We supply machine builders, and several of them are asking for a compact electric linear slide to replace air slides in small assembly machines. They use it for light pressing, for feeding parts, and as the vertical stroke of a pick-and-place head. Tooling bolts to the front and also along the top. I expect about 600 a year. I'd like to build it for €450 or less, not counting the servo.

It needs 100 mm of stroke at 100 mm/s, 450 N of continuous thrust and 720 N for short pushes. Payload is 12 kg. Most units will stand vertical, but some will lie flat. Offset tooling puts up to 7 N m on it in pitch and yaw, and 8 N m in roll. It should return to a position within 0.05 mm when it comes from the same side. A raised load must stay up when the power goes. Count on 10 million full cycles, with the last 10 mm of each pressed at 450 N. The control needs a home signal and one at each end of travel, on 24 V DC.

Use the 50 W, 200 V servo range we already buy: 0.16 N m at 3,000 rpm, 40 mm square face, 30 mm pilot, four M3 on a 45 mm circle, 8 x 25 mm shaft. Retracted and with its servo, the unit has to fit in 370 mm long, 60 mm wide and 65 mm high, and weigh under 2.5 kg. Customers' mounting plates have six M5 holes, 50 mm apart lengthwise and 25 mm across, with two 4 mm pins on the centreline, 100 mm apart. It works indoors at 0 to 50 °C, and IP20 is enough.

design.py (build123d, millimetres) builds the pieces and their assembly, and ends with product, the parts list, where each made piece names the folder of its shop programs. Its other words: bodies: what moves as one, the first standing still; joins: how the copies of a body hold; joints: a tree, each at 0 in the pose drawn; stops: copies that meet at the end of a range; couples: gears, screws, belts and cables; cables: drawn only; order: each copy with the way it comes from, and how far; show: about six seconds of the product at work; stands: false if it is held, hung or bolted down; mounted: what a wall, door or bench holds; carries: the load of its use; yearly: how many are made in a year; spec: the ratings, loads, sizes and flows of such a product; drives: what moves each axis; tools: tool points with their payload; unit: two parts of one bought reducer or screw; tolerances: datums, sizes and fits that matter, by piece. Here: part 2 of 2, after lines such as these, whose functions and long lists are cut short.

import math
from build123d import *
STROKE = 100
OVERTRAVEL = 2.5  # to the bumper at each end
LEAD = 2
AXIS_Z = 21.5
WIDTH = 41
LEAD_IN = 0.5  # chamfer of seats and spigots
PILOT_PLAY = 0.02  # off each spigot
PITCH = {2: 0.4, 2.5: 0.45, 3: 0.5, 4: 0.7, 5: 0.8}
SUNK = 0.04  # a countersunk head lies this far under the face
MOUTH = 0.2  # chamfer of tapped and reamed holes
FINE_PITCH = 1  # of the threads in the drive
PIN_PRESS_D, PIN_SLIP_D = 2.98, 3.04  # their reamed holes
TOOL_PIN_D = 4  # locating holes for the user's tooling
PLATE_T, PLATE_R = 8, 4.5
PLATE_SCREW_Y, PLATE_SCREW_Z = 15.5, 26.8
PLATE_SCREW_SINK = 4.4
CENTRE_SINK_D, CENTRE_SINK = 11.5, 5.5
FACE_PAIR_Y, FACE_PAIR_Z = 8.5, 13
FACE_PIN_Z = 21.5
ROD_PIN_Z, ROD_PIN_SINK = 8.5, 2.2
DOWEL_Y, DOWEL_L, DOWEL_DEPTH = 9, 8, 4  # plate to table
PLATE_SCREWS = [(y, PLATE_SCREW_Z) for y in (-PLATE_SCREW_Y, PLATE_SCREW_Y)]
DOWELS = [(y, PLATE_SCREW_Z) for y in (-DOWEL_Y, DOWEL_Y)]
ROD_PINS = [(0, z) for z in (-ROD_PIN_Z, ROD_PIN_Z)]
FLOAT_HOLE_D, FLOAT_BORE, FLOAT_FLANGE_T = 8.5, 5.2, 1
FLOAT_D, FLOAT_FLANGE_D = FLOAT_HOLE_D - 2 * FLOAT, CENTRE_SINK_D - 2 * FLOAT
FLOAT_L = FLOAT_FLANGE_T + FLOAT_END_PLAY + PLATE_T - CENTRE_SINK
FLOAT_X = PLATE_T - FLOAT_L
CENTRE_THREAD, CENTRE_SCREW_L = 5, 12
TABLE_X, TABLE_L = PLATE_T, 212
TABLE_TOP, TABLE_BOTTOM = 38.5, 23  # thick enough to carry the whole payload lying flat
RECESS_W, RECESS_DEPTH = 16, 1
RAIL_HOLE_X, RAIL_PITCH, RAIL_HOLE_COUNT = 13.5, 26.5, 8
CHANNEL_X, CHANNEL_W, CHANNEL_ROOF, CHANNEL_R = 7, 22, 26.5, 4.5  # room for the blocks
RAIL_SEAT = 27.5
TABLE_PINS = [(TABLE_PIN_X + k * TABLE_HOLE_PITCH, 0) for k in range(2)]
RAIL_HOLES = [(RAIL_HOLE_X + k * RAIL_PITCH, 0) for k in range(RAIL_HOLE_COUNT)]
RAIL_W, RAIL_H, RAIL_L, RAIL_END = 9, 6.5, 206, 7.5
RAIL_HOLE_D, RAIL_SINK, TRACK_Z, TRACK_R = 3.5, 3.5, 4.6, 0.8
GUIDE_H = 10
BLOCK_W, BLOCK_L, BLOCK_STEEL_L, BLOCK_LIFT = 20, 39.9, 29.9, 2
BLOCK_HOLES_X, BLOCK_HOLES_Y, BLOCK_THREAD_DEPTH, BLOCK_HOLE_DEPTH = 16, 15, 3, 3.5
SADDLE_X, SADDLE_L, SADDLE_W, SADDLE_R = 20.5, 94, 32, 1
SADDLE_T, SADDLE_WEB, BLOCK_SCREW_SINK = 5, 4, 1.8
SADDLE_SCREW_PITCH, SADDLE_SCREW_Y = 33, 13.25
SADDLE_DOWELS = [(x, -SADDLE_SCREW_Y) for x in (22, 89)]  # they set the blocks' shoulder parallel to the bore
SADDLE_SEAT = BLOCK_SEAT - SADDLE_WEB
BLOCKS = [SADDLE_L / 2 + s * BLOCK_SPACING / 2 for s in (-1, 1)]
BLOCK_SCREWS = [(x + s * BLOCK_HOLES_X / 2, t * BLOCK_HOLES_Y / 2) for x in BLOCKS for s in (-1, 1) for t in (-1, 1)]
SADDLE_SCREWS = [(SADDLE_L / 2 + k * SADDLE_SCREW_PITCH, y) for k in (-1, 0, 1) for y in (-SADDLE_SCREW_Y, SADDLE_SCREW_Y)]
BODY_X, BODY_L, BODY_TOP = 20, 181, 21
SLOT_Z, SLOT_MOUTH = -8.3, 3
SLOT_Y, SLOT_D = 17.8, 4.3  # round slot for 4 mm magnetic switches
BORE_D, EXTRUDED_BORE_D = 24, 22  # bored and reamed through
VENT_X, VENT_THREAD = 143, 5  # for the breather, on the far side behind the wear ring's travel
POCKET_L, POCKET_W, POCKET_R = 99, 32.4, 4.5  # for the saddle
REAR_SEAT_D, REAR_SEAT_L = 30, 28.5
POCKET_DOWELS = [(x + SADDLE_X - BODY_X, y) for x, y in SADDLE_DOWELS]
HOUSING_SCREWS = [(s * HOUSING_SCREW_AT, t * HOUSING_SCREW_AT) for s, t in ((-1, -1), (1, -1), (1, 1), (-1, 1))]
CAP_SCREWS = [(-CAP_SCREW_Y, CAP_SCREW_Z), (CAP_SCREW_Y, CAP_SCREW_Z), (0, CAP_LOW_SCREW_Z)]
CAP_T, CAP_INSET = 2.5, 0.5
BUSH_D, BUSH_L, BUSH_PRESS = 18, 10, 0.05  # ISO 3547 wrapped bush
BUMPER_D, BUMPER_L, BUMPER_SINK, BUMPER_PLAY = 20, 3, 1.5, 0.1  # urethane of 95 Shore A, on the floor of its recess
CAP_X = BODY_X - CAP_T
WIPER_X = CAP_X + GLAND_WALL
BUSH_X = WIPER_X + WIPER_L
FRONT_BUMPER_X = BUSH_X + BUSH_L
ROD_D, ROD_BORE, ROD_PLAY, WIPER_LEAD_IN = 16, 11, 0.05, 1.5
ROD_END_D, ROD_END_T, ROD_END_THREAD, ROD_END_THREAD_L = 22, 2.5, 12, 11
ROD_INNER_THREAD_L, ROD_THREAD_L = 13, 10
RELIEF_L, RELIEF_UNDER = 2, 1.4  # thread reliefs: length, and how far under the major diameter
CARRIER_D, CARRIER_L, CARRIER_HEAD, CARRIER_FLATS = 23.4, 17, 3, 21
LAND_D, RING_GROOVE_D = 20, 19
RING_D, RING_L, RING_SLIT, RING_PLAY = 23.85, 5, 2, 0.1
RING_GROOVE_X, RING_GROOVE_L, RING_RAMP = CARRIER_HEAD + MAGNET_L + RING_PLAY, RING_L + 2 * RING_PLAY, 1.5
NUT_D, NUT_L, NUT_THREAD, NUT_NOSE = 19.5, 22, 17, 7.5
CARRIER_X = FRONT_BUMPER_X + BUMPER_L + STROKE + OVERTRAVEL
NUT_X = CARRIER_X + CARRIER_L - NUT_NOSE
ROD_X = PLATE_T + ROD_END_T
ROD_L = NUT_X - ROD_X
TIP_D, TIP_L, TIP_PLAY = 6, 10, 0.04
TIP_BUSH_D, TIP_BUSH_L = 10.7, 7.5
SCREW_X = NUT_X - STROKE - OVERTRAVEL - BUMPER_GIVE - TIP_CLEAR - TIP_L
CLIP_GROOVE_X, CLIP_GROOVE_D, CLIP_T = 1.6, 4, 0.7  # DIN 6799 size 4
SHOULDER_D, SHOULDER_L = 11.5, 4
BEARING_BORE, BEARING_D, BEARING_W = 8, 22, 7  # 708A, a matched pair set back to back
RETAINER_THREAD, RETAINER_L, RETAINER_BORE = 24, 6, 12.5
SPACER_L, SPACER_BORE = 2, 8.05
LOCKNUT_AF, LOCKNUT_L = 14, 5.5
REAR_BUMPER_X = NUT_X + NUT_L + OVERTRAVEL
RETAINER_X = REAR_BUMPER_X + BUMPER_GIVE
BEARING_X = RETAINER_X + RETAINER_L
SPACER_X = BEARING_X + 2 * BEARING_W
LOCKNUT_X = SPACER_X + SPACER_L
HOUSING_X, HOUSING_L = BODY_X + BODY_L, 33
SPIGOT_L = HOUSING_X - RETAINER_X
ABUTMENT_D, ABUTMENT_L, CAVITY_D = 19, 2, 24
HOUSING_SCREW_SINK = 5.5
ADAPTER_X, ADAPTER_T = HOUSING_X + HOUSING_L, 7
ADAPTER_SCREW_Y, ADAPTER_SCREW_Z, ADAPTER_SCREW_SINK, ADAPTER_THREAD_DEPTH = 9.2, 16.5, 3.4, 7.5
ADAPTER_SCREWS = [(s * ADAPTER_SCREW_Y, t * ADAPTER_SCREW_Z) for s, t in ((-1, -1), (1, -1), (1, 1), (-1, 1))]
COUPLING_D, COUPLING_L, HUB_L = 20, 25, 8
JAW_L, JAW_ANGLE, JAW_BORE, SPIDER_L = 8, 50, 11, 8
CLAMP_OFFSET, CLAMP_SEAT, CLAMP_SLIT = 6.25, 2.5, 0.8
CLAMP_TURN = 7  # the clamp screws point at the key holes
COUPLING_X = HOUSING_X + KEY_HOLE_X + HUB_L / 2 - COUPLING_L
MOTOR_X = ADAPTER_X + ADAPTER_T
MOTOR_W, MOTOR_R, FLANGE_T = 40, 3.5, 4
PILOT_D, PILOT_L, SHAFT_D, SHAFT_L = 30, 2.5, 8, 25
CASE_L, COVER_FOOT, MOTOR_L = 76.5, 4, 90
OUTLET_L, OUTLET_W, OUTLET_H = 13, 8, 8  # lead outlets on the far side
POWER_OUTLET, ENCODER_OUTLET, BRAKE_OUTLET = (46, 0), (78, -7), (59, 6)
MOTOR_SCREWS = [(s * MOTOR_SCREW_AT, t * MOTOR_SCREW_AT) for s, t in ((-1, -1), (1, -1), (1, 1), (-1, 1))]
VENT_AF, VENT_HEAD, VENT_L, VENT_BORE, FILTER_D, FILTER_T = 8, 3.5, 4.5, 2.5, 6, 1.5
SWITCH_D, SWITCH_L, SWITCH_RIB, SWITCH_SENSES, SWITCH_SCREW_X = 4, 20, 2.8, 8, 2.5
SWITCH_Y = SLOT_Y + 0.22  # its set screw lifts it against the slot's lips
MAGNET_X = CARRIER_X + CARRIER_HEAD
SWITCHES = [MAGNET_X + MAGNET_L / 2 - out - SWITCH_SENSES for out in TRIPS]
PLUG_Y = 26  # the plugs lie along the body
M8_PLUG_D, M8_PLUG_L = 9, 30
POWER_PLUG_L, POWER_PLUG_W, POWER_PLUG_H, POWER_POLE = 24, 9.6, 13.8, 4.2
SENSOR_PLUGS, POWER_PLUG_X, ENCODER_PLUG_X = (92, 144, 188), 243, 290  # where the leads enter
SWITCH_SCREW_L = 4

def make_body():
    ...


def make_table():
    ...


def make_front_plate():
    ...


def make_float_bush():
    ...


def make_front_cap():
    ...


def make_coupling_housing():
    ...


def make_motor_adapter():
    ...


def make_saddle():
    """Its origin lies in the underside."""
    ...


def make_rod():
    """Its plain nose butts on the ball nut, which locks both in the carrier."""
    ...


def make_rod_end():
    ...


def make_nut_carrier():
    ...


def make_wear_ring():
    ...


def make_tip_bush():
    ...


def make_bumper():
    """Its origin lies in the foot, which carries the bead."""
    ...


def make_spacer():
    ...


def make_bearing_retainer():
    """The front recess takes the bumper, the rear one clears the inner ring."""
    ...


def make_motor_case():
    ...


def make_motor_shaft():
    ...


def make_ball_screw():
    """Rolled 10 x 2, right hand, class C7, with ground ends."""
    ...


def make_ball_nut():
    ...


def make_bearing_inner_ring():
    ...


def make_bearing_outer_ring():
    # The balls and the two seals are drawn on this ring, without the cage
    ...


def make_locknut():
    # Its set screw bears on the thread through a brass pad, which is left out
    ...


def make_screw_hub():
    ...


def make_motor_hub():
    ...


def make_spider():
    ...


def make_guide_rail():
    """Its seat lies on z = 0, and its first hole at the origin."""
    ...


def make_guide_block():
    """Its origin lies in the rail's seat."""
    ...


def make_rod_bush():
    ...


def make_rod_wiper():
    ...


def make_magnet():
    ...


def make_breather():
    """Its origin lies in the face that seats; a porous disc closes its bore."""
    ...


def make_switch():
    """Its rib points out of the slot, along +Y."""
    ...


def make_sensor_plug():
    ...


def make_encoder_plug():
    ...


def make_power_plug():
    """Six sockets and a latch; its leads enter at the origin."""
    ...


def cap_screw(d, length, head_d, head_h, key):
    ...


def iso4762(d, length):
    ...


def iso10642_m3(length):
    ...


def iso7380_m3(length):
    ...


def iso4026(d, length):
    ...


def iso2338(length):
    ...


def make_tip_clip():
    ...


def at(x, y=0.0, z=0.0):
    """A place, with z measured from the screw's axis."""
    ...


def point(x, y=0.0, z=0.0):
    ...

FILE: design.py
HEAD_FRONT, HEAD_REAR, HEAD_DOWN, HEAD_NEAR, HEAD_FAR = Rot(0, -90, 0), Rot(0, 90, 0), Rot(180, 0, 0), Rot(90, 0, 0), Rot(-90, 0, 0)

if __name__ == "__main__":
    block, bumper, switch, sensor_plug = make_guide_block(), make_bumper(), make_switch(), make_sensor_plug()
    inner_ring, outer_ring = make_bearing_inner_ring(), make_bearing_outer_ring()
    m2x4, m25x8, m3x8, m3x10, m4x12, m4x35 = iso4026(2, 4), iso4762(2.5, 8), iso4762(3, 8), iso4762(3, 10), iso4762(4, 12), iso4762(4, 35)
    button5, sunk8, dowel = iso7380_m3(5), iso10642_m3(8), iso2338(DOWEL_L)
    screw_hub = at(COUPLING_X) * Rot(90 + CLAMP_TURN, 0, 0)
    motor_hub = at(COUPLING_X + COUPLING_L) * Rot(180 + CLAMP_TURN, 0, 0) * Rot(0, 0, 180)
    clamp = Pos(HUB_L / 2, -CLAMP_SEAT, CLAMP_OFFSET) * HEAD_NEAR
    assembly = Compound(children=[
        at(BODY_X) * make_body(),  # Body-1
        at(CAP_X) * make_front_cap(),  # Front cap-1
        *[at(CAP_X + SUNK, y, z) * HEAD_FRONT * sunk8 for y, z in CAP_SCREWS],  # Cap screw
        at(WIPER_X) * make_rod_wiper(),  # Rod wiper-1
        at(BUSH_X) * make_rod_bush(),  # Rod bush-1
        *[place * bumper for place in (at(FRONT_BUMPER_X), at(REAR_BUMPER_X + BUMPER_L) * Rot(0, 0, 180))],  # Bumper
        at(SADDLE_X, 0, SADDLE_SEAT) * make_saddle(),  # Saddle-1
        *[at(SADDLE_X + x, y, SADDLE_SEAT - DOWEL_DEPTH) * dowel for x, y in SADDLE_DOWELS],  # Saddle dowel
        *[at(SADDLE_X + x, y, SADDLE_SEAT + SADDLE_T) * m3x10 for x, y in SADDLE_SCREWS],  # Saddle screw
        *[at(SADDLE_X + x, 0, RAIL_SEAT) * HEAD_DOWN * block for x in BLOCKS],  # Guide block
        *[at(SADDLE_X + x, y, SADDLE_SEAT + BLOCK_SCREW_SINK) * HEAD_DOWN * button5 for x, y in BLOCK_SCREWS],  # Block screw
        at(HOUSING_X) * make_coupling_housing(),  # Coupling housing-1
        *[at(ADAPTER_X - HOUSING_SCREW_SINK, y, z) * HEAD_REAR * m4x35 for y, z in HOUSING_SCREWS],  # Housing screw
        *[at(BEARING_X + k * BEARING_W) * outer_ring for k in range(2)],  # Bearing outer ring
        at(RETAINER_X) * make_bearing_retainer(),  # Bearing retainer-1
        at(ADAPTER_X) * make_motor_adapter(),  # Motor adapter-1
        *[at(MOTOR_X - ADAPTER_SCREW_SINK, y, z) * HEAD_REAR * m3x10 for y, z in ADAPTER_SCREWS],  # Adapter screw
        at(MOTOR_X) * make_motor_case(),  # Servo motor-1
        *[at(MOTOR_X + FLANGE_T, y, z) * HEAD_REAR * m3x10 for y, z in MOTOR_SCREWS],  # Motor screw
        at(BODY_X + VENT_X, WIDTH / 2) * HEAD_FAR * make_breather(),  # Breather-1
        *[at(x, SWITCH_Y, SLOT_Z) * switch for x in SWITCHES],  # Magnetic switch
        *[at(x + SWITCH_SCREW_X, SLOT_Y - SLOT_D / 2 + SWITCH_SCREW_L, SLOT_Z) * HEAD_FAR * m2x4 for x in SWITCHES],  # Switch set screw
        *[Pos(x, PLUG_Y, M8_PLUG_D / 2) * sensor_plug for x in SENSOR_PLUGS],  # Sensor plug
        Pos(POWER_PLUG_X, PLUG_Y, POWER_PLUG_H / 2) * make_power_plug(),  # Power plug-1
        Pos(ENCODER_PLUG_X, PLUG_Y, M8_PLUG_D / 2) * Rot(0, 0, 180) * make_encoder_plug(),  # Encoder plug-1
        at(SCREW_X) * make_ball_screw(),  # Ball screw-1
        at(SCREW_X + TIP_L - TIP_BUSH_L - 0.1) * make_tip_bush(),  # Tip bush-1
        at(SCREW_X + CLIP_GROOVE_X) * HEAD_REAR * make_tip_clip(),  # Tip clip-1
        *[at(BEARING_X + k * BEARING_W) * inner_ring for k in range(2)],  # Bearing inner ring
        at(SPACER_X) * make_spacer(),  # Spacer-1
        at(LOCKNUT_X) * make_locknut(),  # Locknut-1
        at(LOCKNUT_X + LOCKNUT_L / 2, 0, -BEARING_BORE / 2 - 3) * HEAD_DOWN * iso4026(3, 3),  # Locknut set screw-1
        screw_hub * make_screw_hub(),  # Screw hub-1
        at(COUPLING_X + (COUPLING_L - SPIDER_L) / 2) * Rot(CLAMP_TURN, 0, 0) * make_spider(),  # Coupling spider-1
        motor_hub * make_motor_hub(),  # Motor hub-1
        *[hub * clamp * m25x8 for hub in (screw_hub, motor_hub)],  # Clamp screw
        at(MOTOR_X) * make_motor_shaft(),  # Motor shaft-1
        at(TABLE_X) * make_table(),  # Table-1
        at(TABLE_X + RAIL_HOLE_X, 0, RAIL_SEAT) * HEAD_DOWN * make_guide_rail(),  # Guide rail-1
        *[at(TABLE_X + x, y, RAIL_SEAT - RAIL_H + RAIL_SINK) * HEAD_DOWN * m3x8 for x, y in RAIL_HOLES],  # Rail screw
        at(0) * make_front_plate(),  # Front plate-1
        *[at(PLATE_SCREW_SINK, y, z) * HEAD_FRONT * m4x12 for y, z in PLATE_SCREWS],  # Plate screw
        *[at(PLATE_T - DOWEL_DEPTH, y, z) * HEAD_REAR * dowel for y, z in DOWELS],  # Table dowel
        *[at(ROD_PIN_SINK, y, z) * HEAD_REAR * dowel for y, z in ROD_PINS],  # Rod pin
        at(FLOAT_X) * make_float_bush(),  # Float bush-1
        at(FLOAT_X) * HEAD_FRONT * cap_screw(CENTRE_THREAD, CENTRE_SCREW_L, 8.5, 3.5, 3),  # Centre screw-1
        at(PLATE_T) * make_rod_end(),  # Rod end-1
        at(ROD_X) * make_rod(),  # Rod-1
        at(CARRIER_X) * make_nut_carrier(),  # Nut carrier-1
        at(MAGNET_X) * make_magnet(),  # Ring magnet-1
        at(CARRIER_X + RING_GROOVE_X + RING_PLAY) * make_wear_ring(),  # Wear ring-1
        at(NUT_X) * make_ball_nut(),  # Ball nut-1
    ])


def copies(name, count):
    return [f"{name}-{k + 1}" for k in range(count)]


def thread(male, d, start, end, pitch=None):
    """A thread between two points, or between two places on the X axis."""
    start, end = ([p, 0, 0] if not isinstance(p, (list, tuple)) else list(p) for p in (start, end))
    return {"male": male, "d": d, "pitch": pitch or PITCH[d], "from": start, "to": end}


FRONT, REAR, NEAR, FAR, ABOVE, BELOW = [-1, 0, 0], [1, 0, 0], [0, -1, 0], [0, 1, 0], [0, 0, 1], [0, 0, -1]


def put(names, way=None, travel=20):
    step = {"put": [names] if isinstance(names, str) else names}
    return {**step, "from": way, "travel": travel} if way else step


def fit(place, size, **more):
    """The tolerance of a round feature, on its size as drawn."""
    return {"at": place, "size": size, **more}


def face(place, within):
    return {"at": place, "place": within}


def turned_about_x(way, angle):
    c, s = math.cos(math.radians(angle)), math.sin(math.radians(angle))
    return [way[0], c * way[1] - s * way[2], s * way[1] + c * way[2]]


def lead(d, *way):
    return {"d": d, "finish": "black rubber", "through": [["frame", place, heading] for place, heading in way]}


def outlet(place):
    return point(MOTOR_X + place[0] - OUTLET_L / 2, OUTLET_Y, place[1]), FRONT


def switch_lead(k, leaves=None):
    """It runs back in the slot, leaves through the mouth and drops to its plug."""
    start = SWITCHES[k] + SWITCH_L
    way = [(point(x, SWITCH_Y, SLOT_Z), REAR) for x in (start, leaves) if x]
    way += [(point((leaves or start) + 9, SLOT_Y + 4.5, SLOT_Z - 1), [4, 3, -2])]
    return lead(2.4, *way, ([SENSOR_PLUGS[k], PLUG_Y, M8_PLUG_D / 2], REAR))


MOTOR = "AC servo motor 50 W 200 V, 0.16 N m at 3000 rpm, 40 mm flange, with 17-bit encoder and 24 V holding brake 0.32 N m"
# Screw, bearings and blocks are greased for life. The screw lasts 5800 km lifting the payload, and 300 km of pressing at the rated thrust.
# With the slide out and the breather unscrewed, a grease needle reaches the bare screw; the rail's tracks lie open ahead of the body.
BALL_SCREW = "rolled ball screw 10 x 2 C7, hardened 60 HRC, dynamic rating 2.4 kN, ground ends, with M17 x 1 nut"
BEARING = "sealed angular contact ball bearing 708A-2RZ 8x22x7"
COUPLING = "clamping jaw coupling 20 x 25, bores 6 and 8, 3 N m"
ALUMINIUM = "aluminium 6061-T6"
GENERAL = "ISO 2768-mK"
CLAMP_THREAD = [thread(False, 2.5, (HUB_L / 2, CLAMP_SLIT / 2, CLAMP_OFFSET), (HUB_L / 2, 7, CLAMP_OFFSET))]
OUTLET_Y = MOTOR_W / 2 + OUTLET_H / 2

product = {
    "name": "Electric linear slide actuator, size 32, 100 mm stroke",
    "yearly": 600,
    "pieces": {
        "Body": {"folder": "body", "material": "aluminium 6063-T6", "finish": "aluminium"},
        "Table": {"folder": "table", "material": ALUMINIUM, "finish": "aluminium"},
        "Front plate": {"folder": "front_plate", "material": ALUMINIUM, "finish": "aluminium"},
        "Front cap": {"folder": "front_cap", "material": ALUMINIUM, "finish": "black anodised"},
        "Coupling housing": {"folder": "coupling_housing", "material": ALUMINIUM, "finish": "aluminium",
                             "threads": [thread(False, RETAINER_THREAD, -SPIGOT_L, RETAINER_L + LEAD_IN - RELIEF_L - SPIGOT_L, FINE_PITCH)]},
        "Motor adapter": {"folder": "motor_adapter", "material": ALUMINIUM, "finish": "aluminium"},
        "Saddle": {"folder": "saddle", "material": "steel C45", "finish": "blackened steel"},
        "Float bush": {"folder": "float_bush", "material": "free-cutting steel 11SMnPb30", "finish": "blackened steel"},
        "Rod": {"folder": "rod", "material": "stainless steel 304", "finish": "stainless steel",
                "threads": [thread(False, ROD_END_THREAD, 0, ROD_INNER_THREAD_L, FINE_PITCH), thread(True, ROD_D, ROD_L - ROD_THREAD_L, ROD_L - RELIEF_L, FINE_PITCH)]},
        "Rod end": {"folder": "rod_end", "material": "stainless steel 303", "finish": "stainless steel",
                    "threads": [thread(True, ROD_END_THREAD, ROD_END_T + RELIEF_L, ROD_END_T + ROD_END_THREAD_L, FINE_PITCH)]},
        "Nut carrier": {"folder": "nut_carrier", "material": ALUMINIUM, "finish": "aluminium",
                        "threads": [thread(False, ROD_D, 0, CARRIER_L - NUT_NOSE - RELIEF_L, FINE_PITCH), thread(False, NUT_THREAD, CARRIER_L - NUT_NOSE, CARRIER_L, FINE_PITCH)]},
        "Wear ring": {"folder": "wear_ring", "material": "acetal (POM)", "finish": "white plastic"},
        "Tip bush": {"folder": "tip_bush", "material": "acetal (POM)", "finish": "white plastic"},
        "Bumper": {"folder": "bumper", "material": "TPU", "finish": "#d9a21b plastic"},
        "Spacer": {"folder": "spacer", "material": "free-cutting steel 11SMnPb30", "finish": "blackened steel"},
        "Bearing retainer": {"folder": "bearing_retainer", "material": "free-cutting steel 11SMnPb30", "finish": "blackened steel",
                             "threads": [thread(True, RETAINER_THREAD, 0, RETAINER_L, FINE_PITCH)]},
        "Servo motor": {"bought": MOTOR, "finish": "#26252b paint", "material": "aluminium", "grams": 440},
        "Motor shaft": {"bought": MOTOR, "finish": "steel", "material": "steel", "grams": 80},
        "Ball screw": {"bought": BALL_SCREW, "finish": "steel", "material": "steel", "grams": 90,
                       "threads": [thread(True, BEARING_BORE, LOCKNUT_X - LEAD_IN - SCREW_X, COUPLING_X - MOUTH - SCREW_X, FINE_PITCH)]},
        "Ball nut": {"bought": BALL_SCREW, "finish": "steel", "material": "steel", "grams": 33, "threads": [thread(True, NUT_THREAD, 0, NUT_NOSE, FINE_PITCH)]},
        "Bearing outer ring": {"bought": BEARING, "finish": "steel", "material": "steel", "grams": 9},
        "Bearing inner ring": {"bought": BEARING, "finish": "steel", "material": "steel", "grams": 3},
        "Locknut": {"bought": "bearing locknut M8 x 1, 14 across flats", "finish": "blackened steel", "material": "steel", "grams": 5,
                    "threads": [thread(False, BEARING_BORE, 0, LOCKNUT_L, FINE_PITCH),
                                thread(False, 3, (LOCKNUT_L / 2, 0, -LOCKNUT_AF / 2), (LOCKNUT_L / 2, 0, -BEARING_BORE / 2))]},
        "Screw hub": {"bought": COUPLING, "finish": "aluminium", "material": "aluminium", "grams": 7, "threads": CLAMP_THREAD},
        "Motor hub": {"bought": COUPLING, "finish": "aluminium", "material": "aluminium", "grams": 7, "threads": CLAMP_THREAD},
        "Coupling spider": {"bought": COUPLING, "finish": "#c0281e plastic", "material": "TPU", "grams": 1},
        "Guide rail": {"bought": "miniature profile rail MGN9, 206 long, drilled to order, ends tapered", "finish": "steel", "material": "steel", "grams": 78},
        "Guide block": {"bought": "linear guide ball block MGN9H, interchangeable, with retained balls", "finish": "steel", "material": "steel", "grams": 26,
                        "threads": [thread(False, 3, (s * BLOCK_HOLES_X / 2, t * BLOCK_HOLES_Y / 2, GUIDE_H), (s * BLOCK_HOLES_X / 2, t * BLOCK_HOLES_Y / 2, GUIDE_H - BLOCK_THREAD_DEPTH))
                                    for s in (-1, 1) for t in (-1, 1)]},
        "Rod bush": {"bought": "wrapped plain bush 16x18x10, steel-backed bronze with PTFE lining", "finish": "bronze", "material": "steel", "grams": 4},
        "Rod wiper": {"bought": "rod wiper 16x20x3, NBR", "finish": "black rubber", "material": "rubber NBR", "grams": 0.4},
        "Ring magnet": {"bought": "sintered neodymium ring magnet N42 23x20x3, magnetised along its axis", "finish": "nickel", "material": "neodymium", "grams": 2.3},
        "Breather": {"bought": "breather plug M5 with sintered bronze filter, 8 across flats", "finish": "brass", "material": "brass", "grams": 2,
                     "threads": [thread(True, VENT_THREAD, (0, 0, 0), (0, 0, -VENT_L))]},
        "Magnetic switch": {"bought": "magnetic limit switch for 4 mm round slot, 24 V DC 50 mA, 3-wire, trips at 2.8 mT", "finish": "black plastic", "material": "PBT-GF30", "grams": 2,
                            "threads": [thread(False, 2, (SWITCH_SCREW_X, WIDTH / 2 - SWITCH_Y, 0), (SWITCH_SCREW_X, -SWITCH_D / 2, 0))]},
        "Sensor plug": {"bought": "M8 plug, 3 pins, 60 V 3 A", "finish": "black plastic", "material": "PVC", "grams": 5},
        "Power plug": {"bought": "keyed plug, 6 poles, 300 V 9 A", "finish": "white plastic", "material": "PA6", "grams": 6},
        "Encoder plug": {"bought": "screened M8 plug, 6 pins, 30 V 1.5 A", "finish": "black plastic", "material": "PVC", "grams": 6},
        "Centre screw": {"bought": "low head socket screw DIN 7984 M5x12", "finish": "stainless steel", "material": "steel", "grams": 3,
                         "threads": [thread(True, CENTRE_THREAD, (0, 0, 0), (0, 0, -CENTRE_SCREW_L))]},
        "Plate screw": {"bought": "ISO4762 M4x12", "finish": "stainless steel"},
        "Housing screw": {"bought": "ISO4762 M4x35"},
        "Adapter screw": {"bought": "ISO4762 M3x10"},
        "Motor screw": {"bought": "ISO4762 M3x10", "finish": "stainless steel"},
        "Saddle screw": {"bought": "ISO4762 M3x10"},
        "Rail screw": {"bought": "ISO4762 M3x8", "finish": "stainless steel"},
        "Clamp screw": {"bought": "ISO4762 M2.5x8"},
        "Block screw": {"bought": "ISO7380 M3x5"},
        "Cap screw": {"bought": "ISO10642 M3x8", "finish": "blackened steel"},
        "Locknut set screw": {"bought": "ISO4026 M3x3"},
        "Switch set screw": {"bought": "ISO4026 M2x4"},
        "Saddle dowel": {"bought": "ISO2338 3x8"},
        "Table dowel": {"bought": "ISO2338 3x8"},
        "Rod pin": {"bought": "ISO2338 3x8"},
        "Tip clip": {"bought": "DIN6799 4"},
    },
    "bodies": {
        "frame": ["Body-1"],
        "slide": ["Table-1", "Guide rail-1", *copies("Rail screw", RAIL_HOLE_COUNT), "Front plate-1", *copies("Plate screw", 2), *copies("Table dowel", 2),
                  *copies("Rod pin", 2), "Float bush-1", "Centre screw-1", "Rod end-1", "Rod-1", "Nut carrier-1", "Ring magnet-1", "Wear ring-1", "Ball nut-1"],
        # The tip bush is free on its journal, and need not turn with the screw
        "screw": ["Ball screw-1", "Tip bush-1", "Tip clip-1", *copies("Bearing inner ring", 2), "Spacer-1", "Locknut-1", "Locknut set screw-1",
                  "Screw hub-1", "Coupling spider-1", "Motor hub-1", *copies("Clamp screw", 2), "Motor shaft-1"],
    },
    "joins": [
        ["Rod bush-1", "Front cap-1", "press"],
        ["Rod wiper-1", "Front cap-1", "snap"],  # it is folded, and springs open in its groove
        ["Bumper-1", "Front cap-1", "snap"], ["Bumper-2", "Bearing retainer-1", "snap"],
        *[[pin, "Front plate-1", "press"] for pin in copies("Table dowel", 2) + copies("Rod pin", 2)],
        *[[pin, "Body-1", "press"] for pin in copies("Saddle dowel", 2)],
        # The magnet's front face is bonded to the carrier's head with elastic MS polymer. Its bore stays dry, so that the warm carrier can grow in it.
        ["Ring magnet-1", "Nut carrier-1", "glue"], ["Wear ring-1", "Nut carrier-1", "snap"], ["Tip clip-1", "Ball screw-1", "snap"],
        ["Screw hub-1", "Ball screw-1", "clamp"], ["Motor hub-1", "Motor shaft-1", "clamp"],
        # These are tightened threads with medium-strength thread lock, which the socket screws get too
        ["Ball nut-1", "Nut carrier-1", "glue"], ["Rod-1", "Nut carrier-1", "glue"], ["Rod end-1", "Rod-1", "glue"],
        ["Bearing retainer-1", "Coupling housing-1", "glue"],
    ],
    "joints": [
        {"name": "slide", "type": "slide", "on": "frame", "moves": "slide", "at": point(SADDLE_X + SADDLE_L / 2, 0, RAIL_SEAT - TRACK_Z), "axis": FRONT,
         "range": [-OVERTRAVEL, STROKE + OVERTRAVEL]},
        {"name": "screw", "type": "hinge", "on": "frame", "moves": "screw", "at": point(BEARING_X + BEARING_W), "axis": REAR},
    ],
    "stops": [{"joint": "slide", "at": -OVERTRAVEL, "between": ["Ball nut-1", "Bumper-2"]},
              {"joint": "slide", "at": STROKE + OVERTRAVEL, "between": ["Nut carrier-1", "Bumper-1"]}],
    "couples": [{"follows": "screw", "drive": "slide", "ratio": 360 / LEAD, "between": ["Ball screw-1", "Ball nut-1"], "unit": True}],
    # 0.16 N m on a 2 mm lead at 90% gives 450 N. The motor's peak would give 1350 N; the drive limits it to 0.27 N m: 720 N at the plate, and 43 N for drag.
    "drives": [{"joint": "slide", "by": ["Servo motor-1", "Motor shaft-1"], "rated": 450, "peak": 720, "speed": 100, "brake": True}],
    # The guide's rated 7 N m of pitch lowers the plate by 0.1 at full stroke, and the whole payload hung 60 ahead of it by 0.2: the rod's joint floats further.
    "tools": [{"on": "Front plate-1", "at": point(0, 0, FACE_PAIR_Z), "payload_kg": 12}],
    # Supplies, all from the control cabinet, which holds their fuses; the earth core ends on the motor's case:
    #   200 V AC three-phase from the servo drive, 0.9 A rated and 1.5 A at the torque limit: motor, by the power lead (U, V, W, earth) and the power plug.
    #   5 V 0.15 A from the servo drive: encoder, by the screened encoder lead (5 V, 0 V, serial pair) and the encoder plug.
    #   24 V DC 0.25 A from the drive's brake relay: holding brake, by the two-core brake lead and poles 5 and 6 of the power plug.
    #   24 V DC 0.05 A each: front limit, home and rear limit switch, by three-core leads and M8 plugs to the drive's inputs.
    #     They sense the ring magnet through the body's wall, and carry no motor current.
    #   The cabinet's stop button opens the drive's torque-off inputs and the brake relay.
    "cables": [
        lead(5, outlet(POWER_OUTLET), ([POWER_PLUG_X, PLUG_Y, POWER_PLUG_H / 2 - 1], FRONT)),
        lead(4.5, outlet(ENCODER_OUTLET), ([ENCODER_PLUG_X, PLUG_Y, M8_PLUG_D / 2], FRONT)),
        lead(1.5, (point(MOTOR_X + BRAKE_OUTLET[0] - 1.8, OUTLET_Y, BRAKE_OUTLET[1] + 2.4), [-1, 0, 1]), ([283, OUTLET_Y, 38], FRONT),
             ([277, OUTLET_Y, 34], [-1, 0, -2]), ([262, OUTLET_Y + 1, 19], [-3, 0, -2]), ([POWER_PLUG_X, PLUG_Y, POWER_PLUG_H / 2 + POWER_POLE], FRONT)),
        switch_lead(0, leaves=SENSOR_PLUGS[0] - 24), switch_lead(1), switch_lead(2),
    ],
    "order": [
        put("Body-1"),
        put(copies("Saddle dowel", 2), ABOVE),
        # Both blocks ride on a ground setting rail while they are pressed to the saddle's shoulder and tightened.
        # That rail is a tool: it stays in them until the table's own rail pushes it out at the rear.
        {"group": "guide", "steps": [put("Saddle-1"), put(copies("Guide block", 2), ABOVE), put(copies("Block screw", 8), BELOW)]},
        put("@guide", ABOVE),
        put(copies("Saddle screw", 6), ABOVE),
        {"group": "carrier", "steps": [put("Nut carrier-1"), put("Ring magnet-1", REAR), put("Wear ring-1", REAR)]},
        # Spanners on the flats of rod and carrier lock the rod against the nut; the rod's flats hold it again for the rod end.
        {"group": "spindle", "steps": [
            put(["Ball screw-1", "Ball nut-1"]), put("@carrier", FRONT, 125), put("Tip bush-1", FRONT), put("Tip clip-1", ABOVE),
            put("Rod-1", FRONT, 120)]},
        {"group": "drive", "steps": [
            put("Coupling housing-1"),
            put(["Bearing outer ring-2", "Bearing inner ring-2"], FRONT, 25), put(["Bearing outer ring-1", "Bearing inner ring-1"], FRONT),
            put("Bearing retainer-1", FRONT), put("Bumper-2", FRONT), put("@spindle", FRONT, 45),
            put("Spacer-1", REAR, 45), put("Locknut-1", REAR, 45), put("Locknut set screw-1", BELOW)]},
        put("@drive", REAR, 195),
        put(copies("Housing screw", 4), REAR, 45),
        put("Breather-1", FAR),
        put("Magnetic switch-3", FRONT, 150), put("Magnetic switch-2", FRONT, 115), put("Magnetic switch-1", FRONT, 40),
        put(copies("Switch set screw", 3), FAR),  # they come in their switches, and are only tightened here
        {"group": "cap", "steps": [put("Front cap-1"), put("Rod wiper-1", REAR), put("Rod bush-1", REAR), put("Bumper-1", REAR)]},
        put("@cap", FRONT, 30),
        put(copies("Cap screw", len(CAP_SCREWS)), FRONT),
        put("Rod end-1", FRONT),
        # The rail is pressed to the table's shoulder as it is tightened.
        {"group": "table", "steps": [put("Table-1"), put("Guide rail-1", BELOW), put(copies("Rail screw", RAIL_HOLE_COUNT), BELOW)]},
        put("@table", FRONT, 215),
        {"group": "plate", "steps": [put("Front plate-1"), put(copies("Table dowel", 2), REAR), put(copies("Rod pin", 2), FRONT)]},
        put("@plate", FRONT),
        put(copies("Plate screw", 2), FRONT),
        put("Float bush-1", FRONT),
        put("Centre screw-1", FRONT),
        # The clamp screws go in loose, and are tightened through the key holes once the motor is on
        {"group": "coupling", "steps": [
            put(["Screw hub-1", "Coupling spider-1", "Motor hub-1"]),
            put("Clamp screw-1", turned_about_x(BELOW, CLAMP_TURN)), put("Clamp screw-2", turned_about_x(NEAR, CLAMP_TURN))]},
        put("@coupling", REAR, 40),
        put("Motor adapter-1", REAR),
        put(copies("Adapter screw", 4), REAR),
        put(["Servo motor-1", "Motor shaft-1"], REAR, 30),
        put(copies("Motor screw", 4), REAR, 90),
        put([*copies("Sensor plug", 3), "Power plug-1", "Encoder plug-1"], FAR),  # they come on their leads
    ],
    "show": [{"move": {"slide": 85}, "seconds": 1.1}, {"move": {"slide": STROKE}, "seconds": 0.8}, {"move": {"slide": 0}, "seconds": 1.4},
             {"move": {"slide": 35}, "seconds": 0.7}, {"move": {"slide": 70}, "seconds": 0.7}, {"move": {"slide": 0}, "seconds": 1.2}],
    "carries": [{"on": ["Table-1"], "newtons": 120}],

    "tolerances": {
        "Body": {"general": GENERAL, "datums": [[BODY_L / 2, 0, -AXIS_Z], [BODY_L / 2, 0, BORE_D / 2], [BODY_L, 0, -18]],
                 "features": [fit([BODY_L / 2, 0, BORE_D / 2], "H8", position=0.05, ra=0.8), fit([BODY_L - 5, 0, REAR_SEAT_D / 2], "H7", position=0.03),
                              face([POCKET_L / 2, 0, SADDLE_SEAT], 0.02),
                              *[fit([x, y + PIN_PRESS_D / 2, SADDLE_SEAT - 2], "H7", position=0.03) for x, y in POCKET_DOWELS]]},
        "Saddle": {"general": GENERAL, "datums": [[SADDLE_L / 2, 0, 0], [SADDLE_L / 2, -BLOCK_W / 2, (SADDLE_WEB + SADDLE_T) / 2], [0, 0, 2]],
                   "features": [face([SADDLE_L / 2, 0, SADDLE_WEB], 0.01),
                                fit([SADDLE_DOWELS[0][0], PIN_SLIP_D / 2 - SADDLE_SCREW_Y, 2], "H7", position=0.02),
                                *[face([SADDLE_DOWELS[1][0], s * PIN_SLIP_D / 2 - SADDLE_SCREW_Y, 2], 0.015) for s in (-1, 1)]]},
        "Coupling housing": {"general": GENERAL, "datums": [[0, 0, 18], [-5, 0, (REAR_SEAT_D - PILOT_PLAY) / 2]],
                             "features": [fit([-5, 0, (REAR_SEAT_D - PILOT_PLAY) / 2], "h6"),
                                          fit([BEARING_X + BEARING_W - HOUSING_X, 0, BEARING_D / 2], "H7", position=0.02, ra=0.8),
                                          fit([HOUSING_L - 1, 0, CAVITY_D / 2], "H7", position=0.03), face([HOUSING_L, 0, 18], 0.02)]},
        "Motor adapter": {"general": GENERAL, "datums": [[0, 0, 18], [-1, 0, (CAVITY_D - PILOT_PLAY) / 2]],
                          "features": [fit([-1, 0, (CAVITY_D - PILOT_PLAY) / 2], "h7"), fit([ADAPTER_T - 1, 0, PILOT_D / 2], "H7", position=0.04),
                                       face([ADAPTER_T, 0, 18], 0.03)]},
        "Front cap": {"general": GENERAL, "datums": [[CAP_T, 0, 16], [CAP_T + 5, 0, (BORE_D - PILOT_PLAY) / 2]],
                      "features": [fit([CAP_T + 5, 0, (BORE_D - PILOT_PLAY) / 2], "h6"), fit([BUSH_X + BUSH_L / 2 - CAP_X, 0, BUSH_D / 2], "H7", position=0.02)]},
        "Table": {"general": GENERAL, "datums": [[TABLE_L / 2, 0, RAIL_SEAT], [TABLE_L / 2, -RAIL_W / 2, (RAIL_SEAT + CHANNEL_ROOF) / 2], [0, 0, 30]],
                  "features": [face([TABLE_L / 2, 15, TABLE_TOP], 0.02),
                               *[fit([x, TOOL_PIN_D / 2, TABLE_TOP - RECESS_DEPTH - 1], "H9") for x, _ in TABLE_PINS],
                               fit([2, -DOWEL_Y, PLATE_SCREW_Z + PIN_SLIP_D / 2], "H7", position=0.04),
                               *[face([2, DOWEL_Y, PLATE_SCREW_Z + s * PIN_SLIP_D / 2], 0.015) for s in (-1, 1)]]},
        "Front plate": {"general": GENERAL, "datums": [[PLATE_T, 0, -14], [PLATE_T - 2, -DOWEL_Y, PLATE_SCREW_Z + PIN_PRESS_D / 2]],
                        "features": [fit([PLATE_T / 2, TOOL_PIN_D / 2, FACE_PIN_Z], "H7"), face([0, 0, -14], 0.05),
                                     face([CENTRE_SINK, 0, (FLOAT_HOLE_D + CENTRE_SINK_D) / 4], 0.02),
                                     *[fit([PLATE_T - 2, y, z + PIN_PRESS_D / 2], "H7", position=0.04) for y, z in DOWELS + ROD_PINS]]},
        "Float bush": {"general": GENERAL, "datums": [[FLOAT_L, 0, (FLOAT_BORE + FLOAT_D) / 4], [FLOAT_L - 1, 0, FLOAT_D / 2]],
                       "features": [face([FLOAT_FLANGE_T, 0, (FLOAT_D + FLOAT_FLANGE_D) / 4], 0.01)]},
        "Rod": {"general": GENERAL, "datums": [[ROD_L / 2, 0, (ROD_D - ROD_PLAY) / 2]],
                "features": [fit([ROD_L / 2, 0, (ROD_D - ROD_PLAY) / 2], "h7", ra=0.4)]},
        "Nut carrier": {"general": GENERAL, "datums": [[RING_GROOVE_X + 2, 0, RING_GROOVE_D / 2], [0, (ROD_D + CARRIER_D) / 4, 0]],
                        "features": [fit([RING_GROOVE_X + 2, 0, RING_GROOVE_D / 2], "h8"), fit([CARRIER_HEAD + 1, 0, (LAND_D - RING_PLAY) / 2], "h9")]},
        "Wear ring": {"general": GENERAL, "datums": [[RING_L / 2, 0, -(RING_GROOVE_D + RING_PLAY) / 2]],
                      "features": [fit([RING_L / 2, 0, -RING_D / 2], "h9"), fit([RING_L / 2, 0, -(RING_GROOVE_D + RING_PLAY) / 2], "H9")]},
        "Tip bush": {"general": GENERAL, "datums": [[TIP_BUSH_L, 0, (TIP_D + TIP_BUSH_D) / 4], [TIP_BUSH_L / 2, 0, TIP_D / 2]],
                     "features": [fit([TIP_BUSH_L / 2, 0, TIP_D / 2], "H9"), fit([TIP_BUSH_L / 2, 0, TIP_BUSH_D / 2], "h10")]},
        "Spacer": {"general": GENERAL, "datums": [[0, 0, (SPACER_BORE + SHOULDER_D) / 4], [SPACER_L / 2, 0, SPACER_BORE / 2]],
                   "features": [fit([SPACER_L / 2, 0, SPACER_BORE / 2], "H8"), face([SPACER_L, 0, (SPACER_BORE + SHOULDER_D) / 4], 0.01)]},
    },
    "stands": False,
    "mounted": ["Body-1"],
    "spec": {
        "grams": 2160,
        "size": [MOTOR_X + MOTOR_L, None, AXIS_Z + TABLE_TOP],
        "volts": 200, "watts": 50, "rpm": 3000, "celsius": [0, 50],
        "ip": 20,
        "loads": [{"on": "Front plate-1", "newtons": 720, "way": REAR, "at": point(0)},
                  {"on": "Front cap-1", "newtons": 720, "way": FRONT, "at": point(FRONT_BUMPER_X)}],
        "work": [{"drive": "screw", "by": "motor", "out": "slide", "travel": STROKE, "newtons": 450, "rated": 160}],  # rated in N mm
        "mates": [["Motor adapter-1", "PCD 45"]],
    },
}
